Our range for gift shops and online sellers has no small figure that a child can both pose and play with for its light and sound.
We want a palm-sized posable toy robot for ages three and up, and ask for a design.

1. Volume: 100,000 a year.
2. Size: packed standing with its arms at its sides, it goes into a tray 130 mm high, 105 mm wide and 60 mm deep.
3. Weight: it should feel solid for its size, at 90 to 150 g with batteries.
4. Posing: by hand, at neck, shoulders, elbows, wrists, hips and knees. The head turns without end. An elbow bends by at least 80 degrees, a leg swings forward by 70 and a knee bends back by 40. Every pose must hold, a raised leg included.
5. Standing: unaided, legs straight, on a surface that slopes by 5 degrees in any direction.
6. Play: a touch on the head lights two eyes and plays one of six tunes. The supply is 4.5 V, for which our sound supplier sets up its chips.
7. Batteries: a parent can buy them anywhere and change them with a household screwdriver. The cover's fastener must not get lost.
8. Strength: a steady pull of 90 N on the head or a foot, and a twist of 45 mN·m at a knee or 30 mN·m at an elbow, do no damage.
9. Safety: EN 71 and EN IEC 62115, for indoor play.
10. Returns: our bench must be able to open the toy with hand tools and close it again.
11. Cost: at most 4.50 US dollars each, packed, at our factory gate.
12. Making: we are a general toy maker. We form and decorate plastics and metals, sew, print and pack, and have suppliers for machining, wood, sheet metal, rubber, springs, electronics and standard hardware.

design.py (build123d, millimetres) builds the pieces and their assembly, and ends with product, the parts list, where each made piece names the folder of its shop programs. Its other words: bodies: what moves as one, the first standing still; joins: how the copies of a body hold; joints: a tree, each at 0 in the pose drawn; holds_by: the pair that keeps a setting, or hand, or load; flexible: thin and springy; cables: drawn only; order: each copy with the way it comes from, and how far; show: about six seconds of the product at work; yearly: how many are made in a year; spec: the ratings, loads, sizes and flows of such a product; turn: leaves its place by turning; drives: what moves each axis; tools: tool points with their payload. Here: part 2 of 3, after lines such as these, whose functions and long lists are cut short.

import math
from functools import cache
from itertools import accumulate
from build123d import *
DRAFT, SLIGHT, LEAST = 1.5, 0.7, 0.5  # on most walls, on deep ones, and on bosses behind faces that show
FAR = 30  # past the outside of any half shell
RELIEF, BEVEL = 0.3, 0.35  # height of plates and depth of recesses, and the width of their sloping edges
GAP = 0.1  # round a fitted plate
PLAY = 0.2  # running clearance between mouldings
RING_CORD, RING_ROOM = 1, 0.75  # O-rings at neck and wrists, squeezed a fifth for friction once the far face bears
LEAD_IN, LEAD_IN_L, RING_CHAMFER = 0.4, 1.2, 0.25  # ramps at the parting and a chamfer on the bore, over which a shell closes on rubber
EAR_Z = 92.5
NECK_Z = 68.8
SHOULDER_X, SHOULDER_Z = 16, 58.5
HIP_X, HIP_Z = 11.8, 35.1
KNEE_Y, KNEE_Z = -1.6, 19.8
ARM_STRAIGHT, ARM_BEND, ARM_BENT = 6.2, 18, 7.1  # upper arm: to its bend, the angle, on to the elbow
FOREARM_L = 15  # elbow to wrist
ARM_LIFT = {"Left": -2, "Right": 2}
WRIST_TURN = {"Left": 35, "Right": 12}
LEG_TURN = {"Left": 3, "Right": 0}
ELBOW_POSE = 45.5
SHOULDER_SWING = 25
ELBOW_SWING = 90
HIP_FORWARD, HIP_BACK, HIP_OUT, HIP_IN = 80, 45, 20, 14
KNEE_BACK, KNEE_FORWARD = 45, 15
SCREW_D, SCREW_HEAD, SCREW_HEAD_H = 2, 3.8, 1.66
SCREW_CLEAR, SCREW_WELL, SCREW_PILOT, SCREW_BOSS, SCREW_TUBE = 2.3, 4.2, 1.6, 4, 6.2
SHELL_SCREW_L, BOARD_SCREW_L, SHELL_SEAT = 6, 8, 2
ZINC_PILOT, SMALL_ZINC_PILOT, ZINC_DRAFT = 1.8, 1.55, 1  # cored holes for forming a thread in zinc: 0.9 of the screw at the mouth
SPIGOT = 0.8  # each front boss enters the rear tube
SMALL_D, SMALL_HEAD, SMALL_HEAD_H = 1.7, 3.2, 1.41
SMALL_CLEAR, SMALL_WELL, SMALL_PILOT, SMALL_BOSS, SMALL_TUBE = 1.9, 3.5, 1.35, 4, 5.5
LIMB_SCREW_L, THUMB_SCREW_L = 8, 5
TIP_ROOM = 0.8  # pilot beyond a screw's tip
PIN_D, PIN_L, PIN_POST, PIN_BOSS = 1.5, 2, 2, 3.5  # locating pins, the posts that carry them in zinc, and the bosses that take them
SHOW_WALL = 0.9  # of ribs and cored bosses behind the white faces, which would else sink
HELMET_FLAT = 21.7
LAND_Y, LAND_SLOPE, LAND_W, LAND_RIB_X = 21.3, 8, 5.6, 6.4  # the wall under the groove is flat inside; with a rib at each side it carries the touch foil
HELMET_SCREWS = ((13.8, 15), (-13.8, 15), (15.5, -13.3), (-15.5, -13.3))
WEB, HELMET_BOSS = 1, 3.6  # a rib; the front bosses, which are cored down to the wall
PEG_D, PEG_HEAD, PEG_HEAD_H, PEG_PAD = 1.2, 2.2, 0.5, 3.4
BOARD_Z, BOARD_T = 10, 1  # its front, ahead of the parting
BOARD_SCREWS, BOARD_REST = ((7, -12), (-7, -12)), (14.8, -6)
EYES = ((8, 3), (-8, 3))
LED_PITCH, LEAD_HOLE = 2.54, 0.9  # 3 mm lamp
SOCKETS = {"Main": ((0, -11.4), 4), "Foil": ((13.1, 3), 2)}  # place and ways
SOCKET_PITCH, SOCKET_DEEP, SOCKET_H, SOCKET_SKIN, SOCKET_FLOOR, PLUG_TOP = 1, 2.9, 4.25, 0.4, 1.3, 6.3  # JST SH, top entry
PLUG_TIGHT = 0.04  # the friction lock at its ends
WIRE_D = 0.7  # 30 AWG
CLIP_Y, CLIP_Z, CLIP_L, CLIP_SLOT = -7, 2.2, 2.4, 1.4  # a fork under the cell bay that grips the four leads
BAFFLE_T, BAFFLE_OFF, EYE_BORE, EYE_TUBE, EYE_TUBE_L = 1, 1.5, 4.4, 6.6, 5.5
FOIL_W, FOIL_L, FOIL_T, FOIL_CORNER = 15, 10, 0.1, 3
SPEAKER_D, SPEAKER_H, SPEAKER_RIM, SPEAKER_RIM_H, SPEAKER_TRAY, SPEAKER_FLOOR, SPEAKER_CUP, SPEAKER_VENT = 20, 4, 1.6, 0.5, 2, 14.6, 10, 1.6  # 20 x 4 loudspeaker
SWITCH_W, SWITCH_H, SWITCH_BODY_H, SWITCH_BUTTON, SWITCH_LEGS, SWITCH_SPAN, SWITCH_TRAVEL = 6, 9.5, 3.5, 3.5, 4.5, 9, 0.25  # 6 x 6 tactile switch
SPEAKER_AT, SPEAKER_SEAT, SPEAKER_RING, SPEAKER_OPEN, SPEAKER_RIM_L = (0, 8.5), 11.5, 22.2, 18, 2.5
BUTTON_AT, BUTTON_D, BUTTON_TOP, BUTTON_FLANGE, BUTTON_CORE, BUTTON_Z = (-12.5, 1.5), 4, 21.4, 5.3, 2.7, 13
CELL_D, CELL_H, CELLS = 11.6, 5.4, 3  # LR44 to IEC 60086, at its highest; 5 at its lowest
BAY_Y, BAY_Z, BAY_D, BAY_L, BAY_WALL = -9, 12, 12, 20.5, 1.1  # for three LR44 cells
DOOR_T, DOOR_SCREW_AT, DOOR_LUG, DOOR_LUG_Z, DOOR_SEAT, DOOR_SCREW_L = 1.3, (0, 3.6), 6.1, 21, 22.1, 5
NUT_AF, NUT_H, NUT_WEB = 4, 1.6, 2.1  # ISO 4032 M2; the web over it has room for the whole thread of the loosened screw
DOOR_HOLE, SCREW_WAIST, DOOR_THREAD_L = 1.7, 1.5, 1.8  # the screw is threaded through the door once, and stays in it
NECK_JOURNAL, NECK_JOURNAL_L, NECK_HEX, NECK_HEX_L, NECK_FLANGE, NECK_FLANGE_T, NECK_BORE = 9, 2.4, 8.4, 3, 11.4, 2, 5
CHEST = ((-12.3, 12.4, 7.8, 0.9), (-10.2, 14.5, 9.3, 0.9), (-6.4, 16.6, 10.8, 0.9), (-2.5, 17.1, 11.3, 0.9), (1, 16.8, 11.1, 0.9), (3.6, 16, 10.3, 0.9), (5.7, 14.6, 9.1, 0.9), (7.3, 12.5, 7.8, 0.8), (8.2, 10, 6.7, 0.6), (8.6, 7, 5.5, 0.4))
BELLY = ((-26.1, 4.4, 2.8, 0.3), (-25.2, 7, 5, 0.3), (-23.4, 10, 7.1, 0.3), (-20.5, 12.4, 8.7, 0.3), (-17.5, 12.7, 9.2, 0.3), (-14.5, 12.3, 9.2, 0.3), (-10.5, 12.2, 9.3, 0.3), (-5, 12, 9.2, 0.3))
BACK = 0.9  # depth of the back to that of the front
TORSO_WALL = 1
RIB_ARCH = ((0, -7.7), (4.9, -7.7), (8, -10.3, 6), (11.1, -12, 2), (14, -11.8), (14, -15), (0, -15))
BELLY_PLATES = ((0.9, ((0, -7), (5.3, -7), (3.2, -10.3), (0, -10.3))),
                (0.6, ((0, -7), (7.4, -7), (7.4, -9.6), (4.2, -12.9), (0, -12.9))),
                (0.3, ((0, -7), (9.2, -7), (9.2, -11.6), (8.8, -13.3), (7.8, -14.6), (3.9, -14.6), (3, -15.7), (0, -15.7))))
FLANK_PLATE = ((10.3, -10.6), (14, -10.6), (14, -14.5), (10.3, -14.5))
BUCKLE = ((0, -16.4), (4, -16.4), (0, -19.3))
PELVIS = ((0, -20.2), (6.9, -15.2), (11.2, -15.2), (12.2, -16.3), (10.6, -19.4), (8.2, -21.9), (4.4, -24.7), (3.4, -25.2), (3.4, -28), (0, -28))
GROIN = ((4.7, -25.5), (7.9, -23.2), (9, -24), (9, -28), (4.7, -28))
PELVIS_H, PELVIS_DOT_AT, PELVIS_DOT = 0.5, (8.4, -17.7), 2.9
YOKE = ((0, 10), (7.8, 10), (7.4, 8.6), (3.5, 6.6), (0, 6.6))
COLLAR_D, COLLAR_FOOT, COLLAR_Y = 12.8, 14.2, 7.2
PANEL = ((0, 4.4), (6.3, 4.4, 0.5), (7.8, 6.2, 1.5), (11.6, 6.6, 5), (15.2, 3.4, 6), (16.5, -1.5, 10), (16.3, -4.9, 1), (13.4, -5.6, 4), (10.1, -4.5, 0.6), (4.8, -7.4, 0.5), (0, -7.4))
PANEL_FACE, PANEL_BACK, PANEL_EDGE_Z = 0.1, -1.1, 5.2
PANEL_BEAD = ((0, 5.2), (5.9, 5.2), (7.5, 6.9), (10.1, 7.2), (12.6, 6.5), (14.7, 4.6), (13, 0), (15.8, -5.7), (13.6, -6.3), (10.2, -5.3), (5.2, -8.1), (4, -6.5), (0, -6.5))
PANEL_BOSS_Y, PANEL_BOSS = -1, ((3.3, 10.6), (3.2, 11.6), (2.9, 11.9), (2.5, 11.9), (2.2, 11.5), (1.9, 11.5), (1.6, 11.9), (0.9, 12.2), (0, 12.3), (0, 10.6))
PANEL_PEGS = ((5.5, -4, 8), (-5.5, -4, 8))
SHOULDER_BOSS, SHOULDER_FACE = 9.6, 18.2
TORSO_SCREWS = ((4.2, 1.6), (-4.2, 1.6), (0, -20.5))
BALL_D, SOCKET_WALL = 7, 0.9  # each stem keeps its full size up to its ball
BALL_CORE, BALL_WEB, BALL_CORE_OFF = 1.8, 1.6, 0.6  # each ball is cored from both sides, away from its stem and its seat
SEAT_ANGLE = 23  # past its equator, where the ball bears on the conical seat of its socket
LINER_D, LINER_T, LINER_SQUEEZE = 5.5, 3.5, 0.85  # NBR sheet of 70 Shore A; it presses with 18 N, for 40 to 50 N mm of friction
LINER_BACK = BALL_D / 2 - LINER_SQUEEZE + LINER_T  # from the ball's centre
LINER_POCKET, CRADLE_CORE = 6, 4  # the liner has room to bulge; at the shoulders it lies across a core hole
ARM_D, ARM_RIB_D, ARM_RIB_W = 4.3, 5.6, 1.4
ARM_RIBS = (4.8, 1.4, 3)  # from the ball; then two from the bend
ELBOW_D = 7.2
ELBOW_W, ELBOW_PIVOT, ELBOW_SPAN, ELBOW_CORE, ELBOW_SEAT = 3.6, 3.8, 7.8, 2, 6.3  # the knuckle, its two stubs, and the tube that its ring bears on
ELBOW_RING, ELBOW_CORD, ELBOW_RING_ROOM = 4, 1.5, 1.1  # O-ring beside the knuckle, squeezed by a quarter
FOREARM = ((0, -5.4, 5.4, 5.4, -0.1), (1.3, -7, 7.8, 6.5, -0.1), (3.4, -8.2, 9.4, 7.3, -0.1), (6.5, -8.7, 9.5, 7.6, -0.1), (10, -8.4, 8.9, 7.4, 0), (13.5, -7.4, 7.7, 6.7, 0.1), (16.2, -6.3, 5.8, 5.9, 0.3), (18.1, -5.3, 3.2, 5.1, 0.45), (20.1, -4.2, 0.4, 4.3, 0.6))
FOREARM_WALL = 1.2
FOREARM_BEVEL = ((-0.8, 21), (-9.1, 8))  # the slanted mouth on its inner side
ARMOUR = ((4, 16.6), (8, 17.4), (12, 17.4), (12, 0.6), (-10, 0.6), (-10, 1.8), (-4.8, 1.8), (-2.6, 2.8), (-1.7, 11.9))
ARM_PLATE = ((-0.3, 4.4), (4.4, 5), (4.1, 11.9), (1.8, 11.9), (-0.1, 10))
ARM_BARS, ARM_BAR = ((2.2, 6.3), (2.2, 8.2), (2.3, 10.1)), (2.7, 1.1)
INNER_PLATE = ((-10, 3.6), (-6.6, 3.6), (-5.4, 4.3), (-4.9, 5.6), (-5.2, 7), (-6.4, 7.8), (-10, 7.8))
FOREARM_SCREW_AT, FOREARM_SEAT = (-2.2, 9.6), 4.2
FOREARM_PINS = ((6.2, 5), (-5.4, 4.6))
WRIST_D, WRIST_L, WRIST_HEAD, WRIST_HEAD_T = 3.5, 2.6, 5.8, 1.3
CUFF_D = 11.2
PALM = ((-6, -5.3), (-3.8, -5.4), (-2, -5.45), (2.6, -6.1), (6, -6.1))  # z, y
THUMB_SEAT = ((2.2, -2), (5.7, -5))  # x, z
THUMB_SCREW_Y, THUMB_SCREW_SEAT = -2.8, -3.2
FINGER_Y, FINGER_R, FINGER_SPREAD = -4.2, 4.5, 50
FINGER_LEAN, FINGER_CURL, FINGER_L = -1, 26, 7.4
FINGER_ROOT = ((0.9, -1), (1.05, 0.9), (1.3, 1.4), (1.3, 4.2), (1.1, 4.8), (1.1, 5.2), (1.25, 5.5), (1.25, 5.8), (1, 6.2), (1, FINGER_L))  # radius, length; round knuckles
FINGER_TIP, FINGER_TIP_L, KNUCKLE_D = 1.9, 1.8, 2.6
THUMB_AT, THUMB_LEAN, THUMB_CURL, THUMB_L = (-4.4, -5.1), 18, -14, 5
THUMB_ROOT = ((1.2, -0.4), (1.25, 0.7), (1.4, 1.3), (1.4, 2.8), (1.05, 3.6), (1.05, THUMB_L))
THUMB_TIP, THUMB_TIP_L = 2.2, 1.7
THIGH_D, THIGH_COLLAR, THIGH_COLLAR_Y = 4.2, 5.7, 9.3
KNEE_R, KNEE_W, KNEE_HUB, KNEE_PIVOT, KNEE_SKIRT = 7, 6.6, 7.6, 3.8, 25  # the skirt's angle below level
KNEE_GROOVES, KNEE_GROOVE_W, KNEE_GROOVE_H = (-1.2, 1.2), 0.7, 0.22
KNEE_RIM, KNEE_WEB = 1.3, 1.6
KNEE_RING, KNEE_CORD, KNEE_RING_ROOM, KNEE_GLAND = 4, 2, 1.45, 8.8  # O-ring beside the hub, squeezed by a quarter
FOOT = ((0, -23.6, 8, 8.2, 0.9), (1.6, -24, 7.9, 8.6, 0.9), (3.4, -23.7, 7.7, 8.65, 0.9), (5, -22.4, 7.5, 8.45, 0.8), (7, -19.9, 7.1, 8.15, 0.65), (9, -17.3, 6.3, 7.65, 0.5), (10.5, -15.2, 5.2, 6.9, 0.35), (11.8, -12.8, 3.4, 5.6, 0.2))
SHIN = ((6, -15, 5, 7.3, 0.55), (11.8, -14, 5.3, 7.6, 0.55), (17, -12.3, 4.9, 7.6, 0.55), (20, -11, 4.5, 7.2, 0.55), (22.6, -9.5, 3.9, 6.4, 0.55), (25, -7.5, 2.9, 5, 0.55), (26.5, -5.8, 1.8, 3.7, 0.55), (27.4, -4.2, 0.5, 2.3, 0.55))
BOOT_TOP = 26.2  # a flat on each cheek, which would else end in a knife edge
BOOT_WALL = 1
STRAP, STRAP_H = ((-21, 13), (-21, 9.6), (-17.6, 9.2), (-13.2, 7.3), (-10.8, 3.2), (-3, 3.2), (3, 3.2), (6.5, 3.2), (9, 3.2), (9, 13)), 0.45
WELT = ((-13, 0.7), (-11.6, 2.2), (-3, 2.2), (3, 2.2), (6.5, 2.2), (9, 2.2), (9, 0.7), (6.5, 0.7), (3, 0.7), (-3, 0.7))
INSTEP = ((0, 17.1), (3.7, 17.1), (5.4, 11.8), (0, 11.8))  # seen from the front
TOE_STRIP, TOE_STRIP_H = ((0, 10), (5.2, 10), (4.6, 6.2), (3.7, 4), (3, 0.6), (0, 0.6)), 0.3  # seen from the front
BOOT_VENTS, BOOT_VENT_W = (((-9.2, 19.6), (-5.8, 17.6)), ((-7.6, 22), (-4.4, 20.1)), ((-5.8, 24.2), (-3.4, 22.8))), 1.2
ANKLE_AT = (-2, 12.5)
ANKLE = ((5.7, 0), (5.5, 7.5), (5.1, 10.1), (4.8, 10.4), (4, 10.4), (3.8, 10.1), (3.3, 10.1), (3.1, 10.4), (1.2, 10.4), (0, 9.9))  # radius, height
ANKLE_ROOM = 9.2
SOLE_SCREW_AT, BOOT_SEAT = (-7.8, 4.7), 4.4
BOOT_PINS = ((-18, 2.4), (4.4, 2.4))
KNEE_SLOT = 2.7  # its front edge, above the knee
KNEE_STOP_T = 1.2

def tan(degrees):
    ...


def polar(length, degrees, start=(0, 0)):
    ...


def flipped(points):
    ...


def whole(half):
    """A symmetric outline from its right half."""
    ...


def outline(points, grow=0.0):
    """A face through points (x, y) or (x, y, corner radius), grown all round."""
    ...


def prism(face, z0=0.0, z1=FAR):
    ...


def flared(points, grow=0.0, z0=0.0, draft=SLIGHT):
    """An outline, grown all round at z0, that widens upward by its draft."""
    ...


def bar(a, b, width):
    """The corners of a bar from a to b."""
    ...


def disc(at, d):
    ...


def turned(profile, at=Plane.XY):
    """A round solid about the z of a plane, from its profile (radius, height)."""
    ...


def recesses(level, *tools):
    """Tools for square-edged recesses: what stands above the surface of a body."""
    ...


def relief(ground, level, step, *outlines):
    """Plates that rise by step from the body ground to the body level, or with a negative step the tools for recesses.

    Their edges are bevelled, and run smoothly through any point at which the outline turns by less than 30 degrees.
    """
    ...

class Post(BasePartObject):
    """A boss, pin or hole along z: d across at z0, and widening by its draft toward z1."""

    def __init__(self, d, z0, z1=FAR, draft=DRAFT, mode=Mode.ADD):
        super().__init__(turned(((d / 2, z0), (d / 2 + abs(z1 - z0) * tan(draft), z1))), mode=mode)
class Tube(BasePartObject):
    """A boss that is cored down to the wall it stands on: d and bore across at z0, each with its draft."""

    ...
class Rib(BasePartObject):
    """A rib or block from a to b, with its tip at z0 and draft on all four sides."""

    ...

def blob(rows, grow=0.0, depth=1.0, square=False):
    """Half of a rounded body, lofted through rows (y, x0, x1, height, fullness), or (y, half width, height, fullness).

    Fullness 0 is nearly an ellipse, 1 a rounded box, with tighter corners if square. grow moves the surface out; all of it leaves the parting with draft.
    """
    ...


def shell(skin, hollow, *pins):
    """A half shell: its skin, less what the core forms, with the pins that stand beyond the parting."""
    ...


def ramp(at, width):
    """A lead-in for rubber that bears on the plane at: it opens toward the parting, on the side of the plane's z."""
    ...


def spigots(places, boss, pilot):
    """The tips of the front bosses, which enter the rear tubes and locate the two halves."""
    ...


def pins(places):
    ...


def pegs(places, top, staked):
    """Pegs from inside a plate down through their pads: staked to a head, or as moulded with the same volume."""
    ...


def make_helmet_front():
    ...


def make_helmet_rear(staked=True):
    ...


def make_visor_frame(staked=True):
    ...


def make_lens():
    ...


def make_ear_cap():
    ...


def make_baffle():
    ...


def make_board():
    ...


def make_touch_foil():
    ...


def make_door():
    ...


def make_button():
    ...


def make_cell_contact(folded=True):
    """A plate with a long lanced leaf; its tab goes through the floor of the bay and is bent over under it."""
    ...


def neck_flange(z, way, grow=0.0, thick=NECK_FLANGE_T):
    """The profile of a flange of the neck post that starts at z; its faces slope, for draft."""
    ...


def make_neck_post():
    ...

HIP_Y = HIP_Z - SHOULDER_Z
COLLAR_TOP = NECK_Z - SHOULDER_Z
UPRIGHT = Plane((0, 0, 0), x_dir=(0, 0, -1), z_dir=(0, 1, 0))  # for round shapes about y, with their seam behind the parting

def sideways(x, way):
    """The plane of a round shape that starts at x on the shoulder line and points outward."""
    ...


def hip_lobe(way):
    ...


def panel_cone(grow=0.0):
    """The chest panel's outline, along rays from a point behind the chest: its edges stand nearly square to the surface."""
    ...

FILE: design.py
@cache
def torso_skin(front):
    depth = 1 if front else BACK
    chest, belly = (lambda grow=0: blob(CHEST, grow, depth)), (lambda grow=0: blob(BELLY, grow, depth))
    with BuildPart() as skin:
        add(chest())
        add(relief(chest(), chest(RELIEF), RELIEF, whole(YOKE), *[whole(PANEL_BEAD)] * front))
        add(prism(outline(whole(RIB_ARCH))), mode=Mode.SUBTRACT)
        add(belly())
        for high, points in BELLY_PLATES if front else BELLY_PLATES[-1:]:
            add(relief(belly(round(high - RELIEF, 2)), belly(high), RELIEF, whole(points)))
        add(relief(belly(), belly(RELIEF), RELIEF, FLANK_PLATE, flipped(FLANK_PLATE), *[whole(BUCKLE)] * front))
        add(relief(belly(), belly(PELVIS_H), PELVIS_H, whole(PELVIS)))
        add(relief(belly(), belly(RELIEF), RELIEF, GROIN, flipped(GROIN)))
        if front:
            dot = [polar(PELVIS_DOT / 2, 360 * k / 14, PELVIS_DOT_AT) for k in range(14)]
            add(relief(belly(PELVIS_H), belly(PELVIS_H - RELIEF), -RELIEF, dot, flipped(dot)), mode=Mode.SUBTRACT)
        r = SHOULDER_BOSS / 2
        rounds = [turned(((COLLAR_FOOT / 2, COLLAR_Y), (COLLAR_D / 2, COLLAR_TOP - 0.1), (NECK_JOURNAL / 2 - 1, COLLAR_TOP)), UPRIGHT)]
        rounds += [turned(((r + 0.3, -4.5), (r, -1), (r - 0.7, -0.15), (r - 3, 0)), sideways(SHOULDER_FACE, way)) for way in (1, -1)]
        add([solid.split(Plane.XY) for solid in rounds])
        add([hip_lobe(1), hip_lobe(-1)])
        if front:
            add(recesses(blob(CHEST, PANEL_BACK), panel_cone(1.5 * GAP)), mode=Mode.SUBTRACT)
        else:
            with Locations(*TORSO_SCREWS):
                Post(SCREW_WELL, SHELL_SEAT, mode=Mode.SUBTRACT)
    return skin.part


def socket(at):
    """The cup of a ball joint, with a conical seat that the ball touches as drawn, and the pocket of its liner; z of the plane is the way of the stem."""
    r, cone = LINER_POCKET / 2, BALL_D / 2 / math.cos(math.radians(SEAT_ANGLE))
    seat = turned([(cone - z * tan(SEAT_ANGLE), z) for z in (-BALL_D, BALL_D)], at)
    pocket = turned(((r, -LINER_BACK), (r, -1)), at)
    back = Plane(at.from_local_coords((0, 0, -LINER_BACK)), x_dir=at.x_dir, z_dir=-at.z_dir)
    return [at.location * Solid.make_sphere(BALL_D / 2 + GAP / 2) & seat, pocket, ramp(back, LINER_D)]


def shoulder_mouth(way):
    """Flared so that the stem stops on it at the end of its swing."""
    at_ball = ARM_D / 2 / math.cos(math.radians(SHOULDER_SWING))
    return turned([(at_ball + z * tan(SHOULDER_SWING), z) for z in (1, 4)], sideways(SHOULDER_X, way))


def hip_mouth(way, swing):
    """The notch in which the thigh swings out of the parting plane, and fans out to the sides."""
    r, length = THIGH_D / 2, 10
    along = Vector(0, *polar(1, 180 - swing))
    side = lambda angle, sense: [(sense * way * (r / math.cos(math.radians(angle)) + down * tan(angle)), -down) for down in (0, length)]
    fan = outline((*side(HIP_OUT, 1), *side(HIP_IN, -1)[::-1]))
    centre = Pos(way * HIP_X, HIP_Y)
    rounds = [centre * turned(((r + 0.03, 1), (r + 0.03, length)), stem((0, 0), way * tilt - 90)) for tilt in (HIP_OUT, -HIP_IN)]  # the stem's seat at each stop
    return [centre * Solid.extrude(fan, along * length), *rounds, centre * Solid.make_cylinder(r + PLAY + GAP / 2, length, Plane((0, 0, 0), x_dir=(0, -along.Z, along.Y), z_dir=along))]


def shoulder_cradle(way, block):
    """The walls round a shoulder's ball and liner, cored between them down to the shell."""
    with BuildPart() as cradle:
        Rib((way * (SHOULDER_X - block), 0), (way * FAR, 0), LINER_POCKET + 2 * SOCKET_WALL)
        with Locations((way * SHOULDER_X, 0)):
            Post(BALL_D + 2 * SOCKET_WALL + GAP, 0)
        Rib((way * (SHOULDER_X - LINER_BACK + LEAD_IN), 0), (way * (SHOULDER_X - 1), 0), CRADLE_CORE, 1, FAR / 2, draft=-ZINC_DRAFT, mode=Mode.SUBTRACT)
    return cradle.part


@cache
def torso_hollow(front):
    depth, block = 1 if front else BACK, LINER_BACK + LEAD_IN / 2 + SOCKET_WALL
    with BuildPart() as hollow:
        add(blob(CHEST, -TORSO_WALL, depth))
        add(flared(whole(RIB_ARCH), TORSO_WALL, 0, DRAFT), mode=Mode.SUBTRACT)
        add(blob(BELLY, -TORSO_WALL, depth))
        if front:  # the floor under the chest panel
            add(recesses(blob(CHEST, PANEL_BACK - 1), prism(outline(whole(PANEL), 1), PANEL_EDGE_Z - 1)), mode=Mode.SUBTRACT)
            for x, y, z in PANEL_PEGS:
                with Locations((x, y)):
                    Post(PEG_PAD, z, mode=Mode.SUBTRACT)
                    Post(PEG_D + PLAY, z, draft=0)
        for way in (1, -1):
            add(shoulder_cradle(way, block), mode=Mode.SUBTRACT)
            Rib((way * (HIP_X + 2), HIP_Y + block), (way * (HIP_X + 2), HIP_Y - block), BALL_D + 2 * SOCKET_WALL + 4, mode=Mode.SUBTRACT)
            hip = Plane((way * HIP_X, HIP_Y, 0), x_dir=(0, 0, -1), z_dir=(0, -1, 0))
            for tool in (*socket(sideways(SHOULDER_X, way)), shoulder_mouth(way), *socket(hip), *hip_mouth(way, HIP_FORWARD if front else HIP_BACK)):
                add(tool)
        collar = UPRIGHT.offset(COLLAR_TOP)
        add(turned(neck_flange(-NECK_JOURNAL_L - PLAY, -1, PLAY, RING_ROOM + NECK_FLANGE_T - PLAY), collar))
        bore, under = NECK_JOURNAL / 2 + GAP, -NECK_JOURNAL_L
        add(turned(((bore + RING_CHAMFER, under - 3), (bore + RING_CHAMFER, under), (bore, under + RING_CHAMFER), (bore, 1)), collar))
        add(ramp(collar.offset(under), NECK_FLANGE))
        with Locations(*TORSO_SCREWS):
            Post(SCREW_BOSS if front else SCREW_TUBE, 0, mode=Mode.SUBTRACT)
            if front:
                Post(ZINC_PILOT, 0, SHELL_SCREW_L - SHELL_SEAT + TIP_ROOM, draft=-ZINC_DRAFT)
            else:
                Post(SCREW_BOSS + PLAY, 0, SPIGOT, draft=-DRAFT)
                Post(SCREW_CLEAR, 0, SHELL_SEAT + 1, draft=0)
    return hollow.part


def make_torso_front():
    return shell(torso_skin(True), torso_hollow(True), *spigots(TORSO_SCREWS, SCREW_BOSS, ZINC_PILOT))


def make_torso_rear():
    return shell(torso_skin(False), torso_hollow(False))


def make_chest_panel(staked=True):
    with BuildPart() as panel:
        add(blob(CHEST, PANEL_FACE) & panel_cone())
        add(blob(CHEST, PANEL_BACK), mode=Mode.SUBTRACT)
        add(Pos(0, PANEL_BOSS_Y) * turned(PANEL_BOSS))
        add(pegs(PANEL_PEGS, blob(CHEST, PANEL_BACK / 2), staked))
    return panel.part


def make_liner():
    """A rubber pad behind each ball, alike on both faces and with no rim in the ball's way; drawn free, so the ball sinks into it."""
    with BuildPart() as liner:
        with BuildSketch(Plane.XY.offset(-LINER_BACK)):
            Circle(LINER_D / 2)
        extrude(amount=LINER_T)
    return liner.part


# Arm

ELBOW_AT = polar(ARM_BENT, -ARM_BEND, (ARM_STRAIGHT, 0))


def stem(start, angle):
    """The plane of a round shape that lies in the parting, from start along angle."""
    return Plane((*start, 0), x_dir=(0, 0, 1), z_dir=(*polar(1, angle), 0))


def ball_cores(at):
    """Two blind holes that keep a ball from being a lump."""
    return [Pos(*at) * turned(((BALL_CORE / 2, way * BALL_WEB / 2), (BALL_CORE / 2 + 0.05, way * BALL_D))) for way in (1, -1)]


def make_upper_arm():
    r, rib, w = ARM_D / 2, ARM_RIB_D / 2, ARM_RIB_W / 2
    ring = lambda at: ((r, at - w), (rib, at - 0.25), (rib, at + 0.25), (r, at + w))
    bend = (ARM_STRAIGHT, 0)
    with BuildPart() as arm:
        add(turned(((r, 0), *ring(ARM_RIBS[0]), (r, ARM_STRAIGHT + 1)), stem((0, 0), 0)).split(stem(bend, -ARM_BEND / 2), Keep.BOTTOM))
        add(turned(((r, -1), *ring(ARM_RIBS[1]), *ring(ARM_RIBS[2]), (r, ARM_BENT)), stem(bend, -ARM_BEND)).split(stem(bend, -ARM_BEND / 2)))
        Sphere(BALL_D / 2, rotation=(0, 0, 180))
        add(ball_cores((-BALL_CORE_OFF, 0)), mode=Mode.SUBTRACT)
        knuckle, stub, cheek, end = ELBOW_D / 2, ELBOW_PIVOT / 2, ELBOW_W / 2, ELBOW_SPAN / 2
        with Locations(ELBOW_AT):
            for way in (1, -1):  # the cheeks are flat for the ring
                Post(ELBOW_D + PLAY, way * cheek, way * end, draft=30, mode=Mode.SUBTRACT)
        half = ((knuckle, cheek), (stub, cheek), (stub, end - 0.3), (stub - 0.3, end))
        add(Pos(*ELBOW_AT) * turned([(x, -z) for x, z in half[::-1]] + list(half)))
        with Locations(ELBOW_AT):
            for way in (1, -1):
                Post(ELBOW_CORE, 0, way * end, draft=1, mode=Mode.SUBTRACT)
    return arm.part


def forearm_bevel():
    (x0, y0), (x1, y1) = FOREARM_BEVEL
    out = Vector(y1 - y0, x0 - x1).normalized()
    return Plane((x0, y0, 0), z_dir=out + Vector(0, 0, tan(DRAFT)))


@cache
def forearm_skin(screwed):
    with BuildPart() as skin:
        add(blob(FOREARM))
        add(relief(blob(FOREARM), blob(FOREARM, RELIEF), RELIEF, ARMOUR, INNER_PLATE))
        add(relief(blob(FOREARM, RELIEF), blob(FOREARM, 2 * RELIEF), RELIEF, ARM_PLATE))
        bars = [bar((x - ARM_BAR[0] / 2, y), (x + ARM_BAR[0] / 2, y), ARM_BAR[1]) for x, y in ARM_BARS]
        add(relief(blob(FOREARM, 2 * RELIEF), blob(FOREARM, RELIEF), -RELIEF, *bars), mode=Mode.SUBTRACT)
        split(bisect_by=forearm_bevel(), keep=Keep.BOTTOM)
        if screwed:
            with Locations(FOREARM_SCREW_AT):
                Post(SMALL_WELL, FOREARM_SEAT, mode=Mode.SUBTRACT)
    return skin.part


@cache
def forearm_hollow(screwed):
    elbow, rib, cheek = (0, FOREARM_L), ARM_RIB_D / 2, ELBOW_W / 2 + (ELBOW_RING_ROOM if screwed else GAP / 2)
    with BuildPart() as hollow:
        add(blob(FOREARM, -FOREARM_WALL))
        split(bisect_by=forearm_bevel().offset(-FOREARM_WALL), keep=Keep.BOTTOM)
        # the slot in which the upper arm swings; its ribs stop on the two ends
        ends = ((rib, FOREARM_L - rib), (rib, FOREARM_L + 10), (-12, FOREARM_L + 10), (-12, FOREARM_L - rib))
        add(prism(outline((ends[0] + (rib,), *ends[1:])), 0, rib + PLAY))
        Rib((0, -1), (0, WRIST_L), WRIST_HEAD + 1, draft=SLIGHT, mode=Mode.SUBTRACT)  # collar of the wrist
        bore = WRIST_D / 2 + GAP
        add(turned(((bore, -1), (bore, WRIST_L - RING_CHAMFER), (bore + 2 * RING_CHAMFER, WRIST_L + RING_CHAMFER)), UPRIGHT))
        add(ramp(Plane((0, WRIST_L, 0), x_dir=(0, 0, -1), z_dir=(0, -1, 0)), WRIST_HEAD))
        with Locations(elbow):
            Post(ELBOW_D + 2 * PLAY, 0, cheek, draft=-DRAFT)
            Tube(ELBOW_SEAT if screwed else ELBOW_PIVOT + PLAY + 2 * SHOW_WALL, ELBOW_PIVOT + PLAY, cheek, mode=Mode.SUBTRACT)
        with Locations(FOREARM_SCREW_AT):
            if screwed:
                Post(SMALL_BOSS, 0, mode=Mode.SUBTRACT)
                Post(SMALL_TUBE, FOREARM_SEAT - 1.1, mode=Mode.SUBTRACT)
                Post(SMALL_CLEAR + GAP, 0, FOREARM_SEAT + 1, draft=-SLIGHT)
            else:
                Tube(2 * SMALL_D, SMALL_PILOT, 0, mode=Mode.SUBTRACT)
        for x, y in FOREARM_PINS:  # slim posts carry the pins of the rear half, and tubes in the front half take them
            way = math.copysign(1, x)
            Rib((x + way * (PIN_D + SHOW_WALL) / 2 * (not screwed), y), (way * 12, y), SHOW_WALL, draft=LEAST, mode=Mode.SUBTRACT)
            with Locations((x, y)):
                if screwed:
                    Post(PIN_D, 0, draft=LEAST, mode=Mode.SUBTRACT)
                else:
                    Tube(PIN_D + PLAY + 2 * SHOW_WALL, PIN_D + PLAY, 0, mode=Mode.SUBTRACT)
    return hollow.part


@cache
def make_left_forearm_front():
    return shell(forearm_skin(False), forearm_hollow(False))


@cache
def make_right_forearm_rear():
    return shell(forearm_skin(True), forearm_hollow(True), *pins(FOREARM_PINS))


def opposite(half):
    """The mirror image of a half shell, with its outside toward -z."""
    with BuildPart() as other:
        add(half.mirror(Plane.XY))
    return other.part


def make_right_forearm_front():
    return opposite(make_left_forearm_front())


def make_left_forearm_rear():
    return opposite(make_right_forearm_rear())


def digit_line(root, lean, length, curl, tip):
    """Root, knuckle and tip of a finger, as (z, y); it leans and curls toward -z."""
    knuckle = polar(length, -90 - lean, root)
    return root, knuckle, polar(tip, -90 - lean - curl, knuckle)


FINGERS = [(x, digit_line((z, FINGER_Y), FINGER_LEAN, FINGER_L, FINGER_CURL, FINGER_TIP_L)) for z, x in (polar(FINGER_R, k * FINGER_SPREAD) for k in (-1, 0, 1))]
THUMB = digit_line(THUMB_AT, THUMB_LEAN, THUMB_L, THUMB_CURL, THUMB_TIP_L)


def digit(x, line, profile, tip_d):
    root, knuckle, tip = (Vector(x, y, z) for z, y in line)
    along = lambda a, b: Plane(a, x_dir=(1, 0, 0), z_dir=b - a)
    r, length = tip_d / 2, (tip - knuckle).length
    with BuildPart() as finger:
        add(turned(profile, along(root, knuckle)))
        add(along(knuckle, root).location * Solid.make_sphere(KNUCKLE_D / 2))
        with BuildSketch(Plane(knuckle, x_dir=(1, 0, 0), z_dir=Vector(1, 0, 0).cross(tip - knuckle))):
            with BuildLine():
                Polyline((0, length + r), (0, 0), (r, 0), (r, length))
                RadiusArc((r, length), (0, length + r), -r)
            make_face()
        revolve(axis=Axis(knuckle, tip - knuckle))
    return finger.part


def cuff(gap):
    """The cuff before it is parted into hand and thumb; gap is between its middle and the forearm."""
    r = CUFF_D / 2
    with BuildPart() as whole_cuff:
        add(turned(((r + 0.3, -8), (r - 0.15, -0.7), (r - 0.4, -0.4), (WRIST_D / 2, -gap)), stem((0, 0), 90).rotated((0, 90, 0))))
        add(Plane.ZY.location * prism(outline((*PALM, (PALM[-1][0], -10), (PALM[0][0], -10))), -FAR, FAR), mode=Mode.SUBTRACT)
    return whole_cuff.part


def thumb_wedge():
    """The part of the cuff that belongs to the thumb."""
    return Plane.XZ.location * prism(outline(whole((*THUMB_SEAT, (THUMB_SEAT[1][0], -8)))), -2, 10)


def make_hand():
    r, head, neck = WRIST_D / 2, WRIST_HEAD / 2, WRIST_L + RING_ROOM
    with BuildPart() as hand:
        add(cuff(GAP / 2))
        add(thumb_wedge(), mode=Mode.SUBTRACT)
        add(turned(((r, -1), (r, neck), (head, neck + 0.03), (head, neck + WRIST_HEAD_T - 0.3), (head - 0.3, neck + WRIST_HEAD_T - 0.05), (0, neck + WRIST_HEAD_T)), stem((0, 0), 90).rotated((0, 90, 0))))
        for x, line in FINGERS:
            add(digit(x, line, FINGER_ROOT, FINGER_TIP))
        with Locations((0, THUMB_SCREW_Y)):
            Post(SMALL_PILOT, THUMB_SEAT[0][1], THUMB_SCREW_SEAT + THUMB_SCREW_L + TIP_ROOM, draft=-SLIGHT, mode=Mode.SUBTRACT)
    return hand.part


def make_thumb():
    with BuildPart() as thumb:
        add(cuff(GAP + PLAY))
        add(thumb_wedge(), mode=Mode.INTERSECT)
        add(digit(0, THUMB, THUMB_ROOT, THUMB_TIP))
        with Locations((0, THUMB_SCREW_Y)):
            Post(SMALL_HEAD + PLAY, THUMB_SCREW_SEAT, -8, draft=0, mode=Mode.SUBTRACT)
            Post(SMALL_CLEAR, 0, -8, draft=0, mode=Mode.SUBTRACT)
    return thumb.part


# Leg

THIGH_TOP = (-KNEE_Y, HIP_Z - KNEE_Z)
KNEE_AT = (KNEE_Y, KNEE_Z)


def knuckle_outline(inset=0.0):
    """The sector that fills the boot's slot, from the skirt in front to the back of the hub."""
    r, back = KNEE_R - inset, KNEE_HUB / 2 - inset
    skirt = polar(FAR, 180 + KNEE_SKIRT, (0, inset))
    return disc((0, 0), 2 * r) & outline(((0, inset), (back, inset), (back, FAR), (-FAR, FAR), skirt))


def make_thigh():
    half, fall = KNEE_W / 2 - 0.05, KNEE_W / 2 * tan(1)
    rim = [(KNEE_R - fall - 0.2, -half), (KNEE_R - fall, 0.2 - half), (KNEE_R, 0), (KNEE_R - fall, half - 0.2), (KNEE_R - fall - 0.2, half)]
    with BuildPart() as thigh:
        add(turned(rim))
        for z in KNEE_GROOVES:
            revolve(Plane.XZ * outline(((KNEE_R + KNEE_GROOVE_H, z - KNEE_GROOVE_W), (KNEE_R - KNEE_GROOVE_H, z), (KNEE_R + KNEE_GROOVE_H, z + KNEE_GROOVE_W))), Axis.Z, mode=Mode.SUBTRACT)
        sector = outline(((0, 0), (KNEE_HUB / 2 - GAP, 0), (KNEE_HUB / 2 - GAP, FAR), (-FAR, FAR), polar(FAR, 180 + KNEE_SKIRT)))
        extrude(sector, KNEE_W, both=True, taper=1, mode=Mode.INTERSECT)
        pocket = (knuckle_outline(KNEE_RIM) - disc((0, 0), KNEE_HUB + 0.1)).faces().sort_by(SortBy.AREA)[-1]
        add([prism(pocket, way * KNEE_WEB / 2, way * KNEE_W) for way in (1, -1)], mode=Mode.SUBTRACT)
        add(turned(((KNEE_HUB / 2 - fall, -KNEE_W / 2), (KNEE_HUB / 2, 0), (KNEE_HUB / 2 - fall, KNEE_W / 2))))
        r, collar, upright = THIGH_D / 2, THIGH_COLLAR / 2 - 0.2, stem((THIGH_TOP[0], 0), 90)
        column = turned(((collar + 0.1, KNEE_R - 3), (collar + 0.2, THIGH_COLLAR_Y - 0.3), (collar, THIGH_COLLAR_Y - 0.05), (r, THIGH_COLLAR_Y), (r, THIGH_TOP[1])), upright)
        add(column - prism(disc((0, 0), 2 * KNEE_R - KNEE_RIM), -KNEE_W, KNEE_W))
        add(stem(THIGH_TOP, 90).location * Solid.make_sphere(BALL_D / 2))
        add(ball_cores((THIGH_TOP[0], THIGH_TOP[1] + BALL_CORE_OFF)), mode=Mode.SUBTRACT)
        for way in (1, -1):
            Post(KNEE_PIVOT + PLAY, 0, way * KNEE_W, draft=1, mode=Mode.SUBTRACT)
    return thigh.part


def foot(grow=0.0):
    return blob(FOOT, grow, square=True)


def front_plate(ground, level, step, points, behind):
    """A plate on the boot's seam, whose outline is given from the front; it ends at x = behind."""
    view = Pos(behind) * Plane.ZY.location
    half = [(x or -1, y) for x, y in points]
    both = Compound([ground, ground.mirror(Plane.XY)])
    return [view * s for s in relief(view.inverse() * both, view.inverse() * level, step, half)]


@cache
def boot_skin(screwed):
    with BuildPart() as skin:
        add(foot())
        add(front_plate(foot(), foot(TOE_STRIP_H), TOE_STRIP_H, TOE_STRIP, -16))
        add(relief(foot(), foot(STRAP_H), STRAP_H, STRAP, WELT))
        add(blob(SHIN))
        add(front_plate(blob(SHIN), blob(SHIN, RELIEF), RELIEF, INSTEP, -9))
        add(relief(blob(SHIN), blob(SHIN, -RELIEF), -RELIEF, *(bar(a, b, BOOT_VENT_W) for a, b in BOOT_VENTS)), mode=Mode.SUBTRACT)
        add(Pos(*ANKLE_AT) * turned(ANKLE))
        split(bisect_by=Plane((0, BOOT_TOP, 0), z_dir=(0, -1, -tan(DRAFT))))
        if screwed:
            with Locations(KNEE_AT, SOLE_SCREW_AT):
                Post(SMALL_WELL, BOOT_SEAT, mode=Mode.SUBTRACT)
    return skin.part

@cache
def boot_hollow(screwed):
    cheek, seat = KNEE_W / 2, KNEE_W / 2 + (GAP / 2 if screwed else KNEE_RING_ROOM)
    with BuildPart() as hollow:
        add(foot(-BOOT_WALL))
        add(blob(SHIN, -BOOT_WALL))
        with Locations(ANKLE_AT):
            Post(ANKLE_ROOM, 0, ANKLE[-1][1] - 1, draft=-DRAFT)
        # the slot: its back end stops the bent knee
        back = polar(KNEE_HUB / 2, -KNEE_BACK, KNEE_AT)
        swept = outline((back, polar(FAR, 90 - KNEE_BACK, back), (-FAR, FAR + 10), (-FAR, KNEE_Z + KNEE_SLOT), (KNEE_Y - 2, KNEE_Z + KNEE_SLOT), (KNEE_Y - 2, back[1])))
        add(prism(swept, 0, cheek + GAP))
        add(prism(disc(KNEE_AT, 2 * (KNEE_R + PLAY)) & outline(((-FAR, KNEE_Z - 2), (KNEE_Y, KNEE_Z - 2), (KNEE_Y, FAR), (-FAR, FAR))), 0, cheek + GAP))
        stop = polar(KNEE_R - 0.1, 180 + KNEE_SKIRT + KNEE_FORWARD, KNEE_AT)  # where the skirt lands when the knee is over-straight
        Rib((stop[0] + 0.6, stop[1] - KNEE_STOP_T / 2), (-FAR / 2, stop[1] - KNEE_STOP_T / 2), KNEE_STOP_T, mode=Mode.SUBTRACT)
        if not screwed:  # room for the ring to spread
            add(Pos(*KNEE_AT) * turned(((KNEE_GLAND / 2 + GAP, 0), (KNEE_GLAND / 2, seat - 0.7), (KNEE_GLAND / 2 - 0.7, seat))))
        with Locations(KNEE_AT):
            Post(KNEE_HUB - 0.4, seat, mode=Mode.SUBTRACT)
            Post(KNEE_PIVOT - PLAY, 0, seat, mode=Mode.SUBTRACT)
        for at in (SOLE_SCREW_AT, *BOOT_PINS):
            Rib(at, (at[0], 0), WEB, draft=ZINC_DRAFT, mode=Mode.SUBTRACT)
        with Locations(*BOOT_PINS):
            Post(PIN_BOSS if screwed else PIN_POST, 0, draft=ZINC_DRAFT, mode=Mode.SUBTRACT)
            if screwed:
                Post(PIN_D + PLAY, 0, PIN_L + 0.4, draft=0)
        with Locations(SOLE_SCREW_AT):
            Post(SMALL_BOSS, 0, mode=Mode.SUBTRACT)
            if screwed:
                Post(SMALL_TUBE, BOOT_SEAT - 1.1, mode=Mode.SUBTRACT)
        with Locations(KNEE_AT, SOLE_SCREW_AT):
            if screwed:
                Post(SMALL_CLEAR + PLAY, 0, BOOT_SEAT + 1, draft=-1)
            else:
                Post(SMALL_ZINC_PILOT, 0, LIMB_SCREW_L - BOOT_SEAT + TIP_ROOM, draft=-ZINC_DRAFT)
    return hollow.part


@cache
def make_left_boot_outer():
    return shell(boot_skin(False), boot_hollow(False), *pins(BOOT_PINS))


@cache
def make_right_boot_inner():
    return shell(boot_skin(True), boot_hollow(True))


def make_right_boot_outer():
    return opposite(make_left_boot_outer())


def make_left_boot_inner():
    return opposite(make_right_boot_inner())


# Bought parts

def tapping_screw(d, length, head, high):
    """A pan-head screw that forms its own thread, with a cross recess."""
    with BuildPart() as screw:
        add(turned(((d / 10, -length), (d / 2, 0.8 * d - length), (d / 2, 0), (head / 2, 0), (head / 2, 0.58 * high), (head * 0.34, high))))
        add(cross(d, high), mode=Mode.SUBTRACT)
    return screw.part


def cross(d, top):
    """The cross recess of a screw head."""
    wing = Plane.XZ.location * prism(outline(((-0.55 * d, top), (-0.2 * d, top - 0.5 * d), (0.2 * d, top - 0.5 * d), (0.55 * d, top))), -0.11 * d, 0.11 * d)
    return [wing, Rot(Z=90) * wing]


def make_door_screw():
    """M2 pan head, waisted under the head."""
    with BuildPart() as screw:
        waist, run_out = SCREW_WAIST / 2, DOOR_THREAD_L - DOOR_SCREW_L
        add(turned(((waist, -DOOR_SCREW_L), (1, 0.25 - DOOR_SCREW_L), (1, run_out), (waist, run_out + 0.25), (waist, 0), (2, 0), (2, 0.7), (1.2, 1.6))))
        add(cross(2, 1.6), mode=Mode.SUBTRACT)
    return screw.part


def make_nut():
    with BuildPart() as nut:
        with BuildSketch():
            RegularPolygon(NUT_AF / 2, 6, major_radius=False)
            Circle(1, mode=Mode.SUBTRACT)
        extrude(amount=NUT_H)
    return nut.part


def o_ring(bore, cord=RING_CORD):
    with BuildPart() as ring:
        Torus((bore + cord) / 2, cord / 2)
    return ring.part


def make_cell():
    """LR44: the can is plus, the raised cap at +z minus."""
    r = CELL_D / 2
    with BuildPart() as cell:
        add(turned(((r - 0.3, 0), (r, 0.3), (r, CELL_H - 1), (r - 0.7, CELL_H - 0.4), (r - 1.4, CELL_H - 0.4), (r - 1.6, CELL_H))))
    return cell.part


def make_led():
    """3 mm lamp, with its leads cropped behind the board."""
    with BuildPart() as led:
        add(turned(((1.9, 0), (1.9, 1), (1.5, 1), (1.5, 5.2))))
        fillet(led.edges().sort_by(Axis.Z)[-1], 1.45)
        with GridLocations(0, LED_PITCH, 1, 2):
            Box(0.5, 0.5, BOARD_T + 1.2, align=(Align.CENTER, Align.CENTER, Align.MAX))
    return led.part


def make_switch_body():
    side = SWITCH_W / 2
    leg = ((side - 0.3, 1), (side - 0.3, 1.3), (side + 0.7, 1.3), (side + 0.7, 0.3), (SWITCH_SPAN / 2, 0.3), (SWITCH_SPAN / 2, 0), (side + 0.4, 0), (side + 0.4, 1))
    with BuildPart() as body:
        Box(SWITCH_W, SWITCH_W, SWITCH_BODY_H, align=(Align.CENTER, Align.CENTER, Align.MIN))
        with Locations((0, 0, SWITCH_BODY_H)):
            Cylinder(SWITCH_BUTTON / 2 + 0.1, 2 * (0.8 + SWITCH_TRAVEL), mode=Mode.SUBTRACT)
        for y in (-SWITCH_LEGS / 2, SWITCH_LEGS / 2):
            with BuildSketch(Plane.XZ.offset(y)):
                add(outline(leg))
                mirror(about=Plane.YZ)
            extrude(amount=0.35, both=True)
    return body.part


def make_switch_button():
    with BuildPart() as button:
        Post(SWITCH_BUTTON, SWITCH_BODY_H - 0.8, SWITCH_H, draft=0)
        chamfer(button.faces().sort_by(Axis.Z)[-1].edges(), 0.15)
    return button.part


def plug_room(ways, tight=0.0):
    """The plug's body, with a key along each end of one side."""
    half, deep = ((ways + 1) * SOCKET_PITCH + tight) / 2, SOCKET_DEEP / 2 - SOCKET_SKIN
    return outline(whole(((half, deep), (half, 0.3 - deep), (half + 0.25, 0.3 - deep), (half + 0.25, -deep))))


def make_socket(ways):
    with BuildPart() as socket:
        Box((ways + 2) * SOCKET_PITCH + 0.1, SOCKET_DEEP, SOCKET_H, align=(Align.CENTER, Align.CENTER, Align.MIN))
        add(prism(plug_room(ways), SOCKET_FLOOR), mode=Mode.SUBTRACT)
    return socket.part


def make_plug(ways):
    with BuildPart() as plug:
        add(prism(plug_room(ways, PLUG_TIGHT), SOCKET_FLOOR, PLUG_TOP))
        with Locations((0, 0, PLUG_TOP)):
            Box((ways + 3) * SOCKET_PITCH, SOCKET_DEEP - 0.1, 0.8, align=(Align.CENTER, Align.CENTER, Align.MAX))  # a rim for the fingers
            with GridLocations(SOCKET_PITCH, 0, ways, 1):
                Hole(WIRE_D / 2 + 0.05, 1.5)
    return plug.part


def make_speaker_basket():
    a, b, g = SPEAKER_D / 2 - SPEAKER_RIM - 0.8, SPEAKER_FLOOR / 2, -SPEAKER_RIM_H
    with BuildPart() as basket:
        with BuildSketch(Plane.XZ):  # 0.5 mm sheet, pressed to a tray with a flat rim
            with BuildLine():
                Polyline((0, -SPEAKER_TRAY), (b, -SPEAKER_TRAY), (a, g), (SPEAKER_D / 2, g), (SPEAKER_D / 2, g - 0.5), (a + 0.5, g - 0.5), (b + 0.4, -SPEAKER_TRAY - 0.5), (0, -SPEAKER_TRAY - 0.5), close=True)
            make_face()
        revolve(axis=Axis.Z)
        with PolarLocations((SPEAKER_CUP + SPEAKER_FLOOR) / 4, 6):
            Cylinder(SPEAKER_VENT / 2, 100, mode=Mode.SUBTRACT)
        with Locations((0, 0, -SPEAKER_H)):
            Cylinder(SPEAKER_CUP / 2, SPEAKER_H - SPEAKER_TRAY, align=(Align.CENTER, Align.CENTER, Align.MIN))  # the magnet in its cup
        fillet(basket.edges().group_by(Axis.Z)[0], 0.5)
    return basket.part


def make_speaker_cone():
    a, g, c = SPEAKER_D / 2 - SPEAKER_RIM, -SPEAKER_RIM_H, SPEAKER_CUP * 0.36
    roll, low = 0.07 * SPEAKER_D, -SPEAKER_TRAY + 0.6
    with BuildPart() as cone:
        with BuildSketch(Plane.XZ):  # rim, roll, cone and dome: one curve drawn twice, 0.25 mm apart
            with BuildLine():
                for up in (0, 0.25):
                    Line((a - 0.02, g + up), (a - 0.8, g + up))
                    ThreePointArc((a - 0.8, g + up), (a - 0.8 - roll / 2, g + up + 0.1 * roll), (a - 0.8 - roll, g + up))
                    Line((a - 0.8 - roll, g + up), (c, low + up))
                    ThreePointArc((c, low + up), (c / 2, low + up + 0.19 * c), (0, low + up + 0.25 * c))
                Line((a - 0.02, g), (a - 0.02, g + 0.25))
                Line((0, low + 0.25 * c), (0, low + 0.25 * c + 0.25))
            make_face()
        revolve(axis=Axis.Z)
    return cone.part


def make_speaker_gasket():
    with BuildPart() as gasket:
        Cylinder(SPEAKER_D / 2, SPEAKER_RIM_H, align=(Align.CENTER, Align.CENTER, Align.MAX))
        Cylinder(SPEAKER_D / 2 - SPEAKER_RIM, SPEAKER_RIM_H, align=(Align.CENTER, Align.CENTER, Align.MAX), mode=Mode.SUBTRACT)
    return gasket.part


TERMINAL = (SPEAKER_CUP / 10, -(SPEAKER_FLOOR + SPEAKER_CUP) / 4, -SPEAKER_TRAY - 1.3)  # one of the two solder spots


def make_speaker_terminals():
    wide = (SPEAKER_FLOOR - SPEAKER_CUP) / 2 - 0.6
    with BuildPart() as terminals:
        with Locations((0, TERMINAL[1], -SPEAKER_TRAY - 0.5)):
            Box(SPEAKER_CUP * 0.38, wide, 0.6, align=(Align.CENTER, Align.CENTER, Align.MAX))
        with Locations(TERMINAL, *flipped([TERMINAL])):
            Cylinder(0.4 * wide, 0.2, align=(Align.CENTER, Align.CENTER, Align.MIN))
    return terminals.part


# Places

FRONT = Plane.XZ.location
TURN = Rot(Y=180)  # the half behind it
HEAD = Pos(Z=EAR_Z) * FRONT
HEAD_BACK = HEAD * TURN
TORSO = Pos(Z=SHOULDER_Z) * FRONT
TORSO_BACK = TORSO * TURN
BOARD_PLACE = HEAD_BACK * Pos(Z=-BOARD_Z)
SWITCH_PLACE = BOARD_PLACE * Pos(*BUTTON_AT, BOARD_T) * Rot(Z=90)
SOCKET_PLACES = {name: BOARD_PLACE * Pos(*at, BOARD_T) for name, (at, _) in SOCKETS.items()}
SPEAKER_PLACE = HEAD_BACK * Pos(*SPEAKER_AT, SPEAKER_SEAT)
FOIL_PLACE = HEAD * Pos(0, LAND_Y) * Rot(X=90 + LAND_SLOPE) * Pos(0, FOIL_L / 2 + 1)
CONTACT_PLACES = [HEAD_BACK * Pos(0, BAY_Y, BAY_Z) * Rot(Z=turn) * Pos(BAY_L / 2) * Rot(Y=SLIGHT - 90) for turn in (0, 180)]

SIDES = {"Left": 1, "Right": -1}  # the robot's own: its left is at +x
SHOULDER = {side: (TORSO if way > 0 else TORSO_BACK) * Pos(SHOULDER_X) for side, way in SIDES.items()}
ARM = {side: SHOULDER[side] * Rot(Z=ARM_LIFT[side]) for side in SIDES}
FORE = {side: ARM[side] * Pos(*ELBOW_AT) * Rot(Z=90 - ARM_BEND - ELBOW_POSE) * Pos(0, -FOREARM_L) for side in SIDES}
HAND = {side: FORE[side] * Rot(Y=90 - way * WRIST_TURN[side]) for side, way in SIDES.items()}
BOOT = {side: Pos(way * HIP_X) * Rot(Z=LEG_TURN[side]) * Plane.YZ.location for side, way in SIDES.items()}
THIGH = {side: BOOT[side] * Pos(*KNEE_AT) for side in SIDES}
INWARD = {"Left": Rot(X=180), "Right": Location()}  # turns a boot screw so that its head is on the inner side
BACKWARD = {"Left": Rot(X=180), "Right": Location()}

if __name__ == "__main__":
    ear_cap, contact, cell, led, liner = make_ear_cap(), make_cell_contact(), make_cell(), make_led(), make_liner()
    upper_arm, hand, thumb, thigh = make_upper_arm(), make_hand(), make_thumb(), make_thigh()
    elbow_ring, wrist_ring, knee_ring = o_ring(ELBOW_RING, ELBOW_CORD), o_ring(WRIST_D), o_ring(KNEE_RING, KNEE_CORD)
    shell_screw = tapping_screw(SCREW_D, SHELL_SCREW_L, SCREW_HEAD, SCREW_HEAD_H)
    board_screw = tapping_screw(SCREW_D, BOARD_SCREW_L, SCREW_HEAD, SCREW_HEAD_H)
    limb_screw = tapping_screw(SMALL_D, LIMB_SCREW_L, SMALL_HEAD, SMALL_HEAD_H)
    thumb_screw = tapping_screw(SMALL_D, THUMB_SCREW_L, SMALL_HEAD, SMALL_HEAD_H)
    assembly = Compound(children=[
        TORSO * make_torso_front(),  # Torso front-1
        TORSO_BACK * make_torso_rear(),  # Torso rear-1
        TORSO * make_chest_panel(),  # Chest panel-1
        *[TORSO_BACK * Pos(*at, SHELL_SEAT) * shell_screw for at in TORSO_SCREWS],  # Shell screw
        *[SHOULDER[side] * Rot(Y=90) * liner for side in SIDES],  # Liner
        *[Pos(way * HIP_X, 0, HIP_Z) * Rot(X=180) * liner for way in SIDES.values()],  # Liner
        Pos(Z=NECK_Z) * make_neck_post(),  # Neck post-1
        Pos(Z=NECK_Z - NECK_JOURNAL_L - RING_ROOM / 2) * o_ring(NECK_JOURNAL),  # Neck ring-1
        HEAD * make_helmet_front(),  # Helmet front-1
        HEAD_BACK * make_helmet_rear(),  # Helmet rear-1
        *[HEAD_BACK * Pos(*at, SHELL_SEAT) * shell_screw for at in HELMET_SCREWS],  # Shell screw
        HEAD * make_visor_frame(),  # Visor frame-1
        HEAD * make_lens(),  # Lens-1
        *[place * Pos(HELMET_FLAT + GAP) * Rot(Y=90) * ear_cap for place in (HEAD, HEAD_BACK)],  # Ear cap
        HEAD * Pos(Z=BOARD_Z + BAFFLE_OFF) * make_baffle(),  # Baffle-1
        BOARD_PLACE * make_board(),  # Board-1
        *[BOARD_PLACE * Pos(*at, BOARD_T) * board_screw for at in BOARD_SCREWS],  # Board screw
        *[HEAD * Pos(*at, BOARD_Z) * led for at in EYES],  # Eye LED
        SWITCH_PLACE * make_switch_body(),  # Switch body-1
        SWITCH_PLACE * make_switch_button(),  # Switch button-1
        SOCKET_PLACES["Main"] * make_socket(SOCKETS["Main"][1]),  # Main socket-1
        SOCKET_PLACES["Main"] * make_plug(SOCKETS["Main"][1]),  # Main plug-1
        SOCKET_PLACES["Foil"] * make_socket(SOCKETS["Foil"][1]),  # Foil socket-1
        SOCKET_PLACES["Foil"] * make_plug(SOCKETS["Foil"][1]),  # Foil plug-1
        HEAD_BACK * Pos(*BUTTON_AT, BUTTON_Z) * make_button(),  # Button-1
        FOIL_PLACE * make_touch_foil(),  # Touch foil-1
        SPEAKER_PLACE * make_speaker_basket(),  # Speaker basket-1
        SPEAKER_PLACE * make_speaker_cone(),  # Speaker cone-1
        SPEAKER_PLACE * make_speaker_gasket(),  # Speaker gasket-1
        SPEAKER_PLACE * make_speaker_terminals(),  # Speaker terminals-1
        *[place * contact for place in CONTACT_PLACES],  # Cell contact
        *[HEAD_BACK * Pos(CELL_H * (CELLS / 2 - k), BAY_Y, BAY_Z - (BAY_D - CELL_D) / 2) * Rot(Y=-90) * cell for k in range(CELLS)],  # Cell
        HEAD_BACK * make_door(),  # Door-1
        HEAD_BACK * Pos(*DOOR_SCREW_AT, DOOR_LUG_Z - NUT_WEB - NUT_H) * make_nut(),  # Door nut-1
        HEAD_BACK * Pos(*DOOR_SCREW_AT, DOOR_SEAT) * make_door_screw(),  # Door screw-1
        *[ARM[side] * upper_arm for side in SIDES],  # Upper arm
        FORE["Left"] * make_left_forearm_front(),  # Left forearm front-1
        FORE["Left"] * make_left_forearm_rear(),  # Left forearm rear-1
        FORE["Right"] * make_right_forearm_front(),  # Right forearm front-1
        FORE["Right"] * make_right_forearm_rear(),  # Right forearm rear-1
        *[FORE[side] * Pos(Y=FOREARM_L) * BACKWARD[side] * Pos(Z=(ELBOW_W + ELBOW_RING_ROOM) / 2) * elbow_ring for side in SIDES],  # Elbow ring
        *[FORE[side] * Pos(*FOREARM_SCREW_AT) * BACKWARD[side] * Pos(Z=FOREARM_SEAT) * limb_screw for side in SIDES],  # Forearm screw
        *[HAND[side] * hand for side in SIDES],  # Hand
        *[HAND[side] * Pos(Y=WRIST_L + RING_ROOM / 2) * Rot(X=90) * wrist_ring for side in SIDES],  # Wrist ring
        *[HAND[side] * thumb for side in SIDES],  # Thumb
        *[HAND[side] * Pos(0, THUMB_SCREW_Y, THUMB_SCREW_SEAT) * TURN * thumb_screw for side in SIDES],  # Thumb screw
        *[THIGH[side] * thigh for side in SIDES],  # Thigh
        BOOT["Left"] * make_left_boot_outer(),  # Left boot outer-1
        BOOT["Left"] * make_left_boot_inner(),  # Left boot inner-1
        BOOT["Right"] * make_right_boot_outer(),  # Right boot outer-1
        BOOT["Right"] * make_right_boot_inner(),  # Right boot inner-1
        *[THIGH[side] * INWARD[side] * Pos(Z=-(KNEE_W + KNEE_RING_ROOM) / 2) * knee_ring for side in SIDES],  # Knee ring
        *[BOOT[side] * Pos(*at) * INWARD[side] * Pos(Z=BOOT_SEAT) * limb_screw for side in SIDES for at in (KNEE_AT, SOLE_SCREW_AT)],  # Boot screw
    ])


def point(place, x=0.0, y=0.0, z=0.0):
    return [round(v, 3) for v in (place * Pos(x, y, z)).position]


def heading(place, x=0.0, y=0.0, z=0.0):
    return [round(v, 5) for v in (place * Pos(x, y, z)).position - place.position]


def made(name, material, finish, **more):
    return {name: {"folder": name.lower().replace(" ", "_"), "material": material, "finish": finish, **more}}


UP, DOWN, REARWARD = (0, 1, 0), (0, -1, 0), (0, 0, 1)


def lead(colour, plug, pin, *way):
    """A wire from a pin of a plug, through places in the head as seen from the back, each with its direction."""
    way = ((in_head(SOCKET_PLACES[plug], ((pin - (SOCKETS[plug][1] + 1) / 2) * SOCKET_PITCH, 0, PLUG_TOP)), REARWARD), *way)
    return {"d": WIRE_D, "finish": f"{colour} plastic", "through": [["head", point(HEAD_BACK, *at), heading(HEAD_BACK, *Vector(to).normalized())] for at, to in way]}


def loop(x, fork_x, z):
    """The slack of a lead of the main plug: up the middle of the head, round, and down through the fork."""
    return ((x, -8, -0.4), UP), ((x, 11, -2), UP), ((x, 14, 1), REARWARD), ((x, 11, z + 0.4), DOWN), ((fork_x, CLIP_Y + CLIP_L, z), DOWN), ((fork_x, CLIP_Y - CLIP_L / 2, z), DOWN)


def in_head(place, at):
    return tuple((HEAD_BACK.inverse() * place * Pos(*at)).position)


def limbs(side, n):
    """Bodies, joints and assembly steps of the arm and the leg on one side; n numbers their copies."""
    low, way = side.lower(), SIDES[side]
    other, swing = "right" if way > 0 else "left", (-SHOULDER_SWING, SHOULDER_SWING)
    bodies = {
        f"{low} upper arm": [f"Upper arm-{n}", f"Elbow ring-{n}"],
        f"{low} forearm": [f"{side} forearm front-1", f"{side} forearm rear-1", f"Forearm screw-{n}"],
        f"{low} hand": [f"Hand-{n}", f"Thumb-{n}", f"Thumb screw-{n}", f"Wrist ring-{n}"],
        f"{low} thigh": [f"Thigh-{n}", f"Knee ring-{n}"],
        f"{low} boot": [f"{side} boot outer-1", f"{side} boot inner-1", f"Boot screw-{2 * n - 1}", f"Boot screw-{2 * n}"],
    }
    joints = [
        {"name": f"{low} shoulder", "type": "ball", "on": "torso", "moves": f"{low} upper arm", "at": point(ARM[side]), "axis": heading(ARM[side], x=1),
         "range": {"tilt": list(swing), "lean": sorted(way * (end - ARM_LIFT[side]) for end in swing)}, "holds_by": [f"Liner-{n}", f"Upper arm-{n}"]},
        {"name": f"{low} elbow", "type": "hinge", "on": f"{low} upper arm", "moves": f"{low} forearm", "at": point(ARM[side], *ELBOW_AT), "axis": heading(ARM[side], z=-1),
         "range": [-ELBOW_POSE, ELBOW_SWING - ELBOW_POSE], "after": {f"{low} shoulder.turn": -90 * way}, "holds_by": [f"{side} forearm rear-1", f"Elbow ring-{n}"]},
        {"name": f"{low} wrist", "type": "hinge", "on": f"{low} forearm", "moves": f"{low} hand", "at": point(FORE[side]), "axis": heading(FORE[side], y=-1), "holds_by": [f"{side} forearm rear-1", f"Wrist ring-{n}"]},
        {"name": f"{low} hip", "type": "ball", "on": "torso", "moves": f"{low} thigh", "at": [way * HIP_X, 0, HIP_Z], "axis": [0, 0, -1],
         "range": {"tilt": sorted((-way * HIP_IN, way * HIP_OUT)), "lean": [-HIP_BACK, HIP_FORWARD]},
         "after": {f"{other} hip.tilt": -way * HIP_OUT}, "lifted": True, "holds_by": [f"Liner-{n + 2}", f"Thigh-{n}"]},
        {"name": f"{low} knee", "type": "hinge", "on": f"{low} thigh", "moves": f"{low} boot", "at": point(THIGH[side]), "axis": heading(THIGH[side], z=1),
         "range": [-KNEE_FORWARD, KNEE_BACK], "lifted": True, "holds_by": [f"{side} boot outer-1", f"Knee ring-{n}"]},
    ]
    thumbward, inward = heading(HAND[side], z=-1), heading(BOOT[side], z=-way)
    steps = [
        {"group": f"{low} hand", "steps": [{"put": [f"Hand-{n}"]}, {"put": [f"Thumb-{n}"], "from": thumbward, "travel": 10}, {"put": [f"Thumb screw-{n}"], "from": thumbward, "travel": 12},
                                           {"put": [f"Wrist ring-{n}"], "from": heading(HAND[side], y=1), "travel": 6}]},
        {"group": f"{low} arm", "steps": [{"put": [f"{side} forearm front-1"]}, {"put": [f"Upper arm-{n}"], **BEHIND}, {"put": [f"@{low} hand"], **BEHIND}, {"put": [f"Elbow ring-{n}"], **BEHIND},
                                          {"put": [f"{side} forearm rear-1"], **BEHIND}, {"put": [f"Forearm screw-{n}"], **BEHIND}]},
        {"group": f"{low} leg", "steps": [{"put": [f"{side} boot outer-1"]}, *({"put": copies, "from": inward, "travel": 20} for copies in ([f"Knee ring-{n}"], [f"Thigh-{n}"], [f"{side} boot inner-1"], bodies[f"{low} boot"][2:]))]},
    ]
    return bodies, joints, steps


def copies(name, first, last):
    return [f"{name}-{n}" for n in range(first, last + 1)]


WHITE, BLACK, BLUE = "#f4f3f0 plastic", "#141416 plastic", "#1490e0 paint"
BEHIND, AHEAD = {"from": [0, 1, 0], "travel": 45}, {"from": [0, -1, 0], "travel": 45}
SPEAKER = "small loudspeaker 20 x 4, 32 ohm, 0.5 W"
SWITCH = "tactile switch 6 x 6 x 9.5, surface mount, 1.6 N"
SPEAKER_COPIES = ["Speaker basket-1", "Speaker cone-1", "Speaker gasket-1", "Speaker terminals-1"]
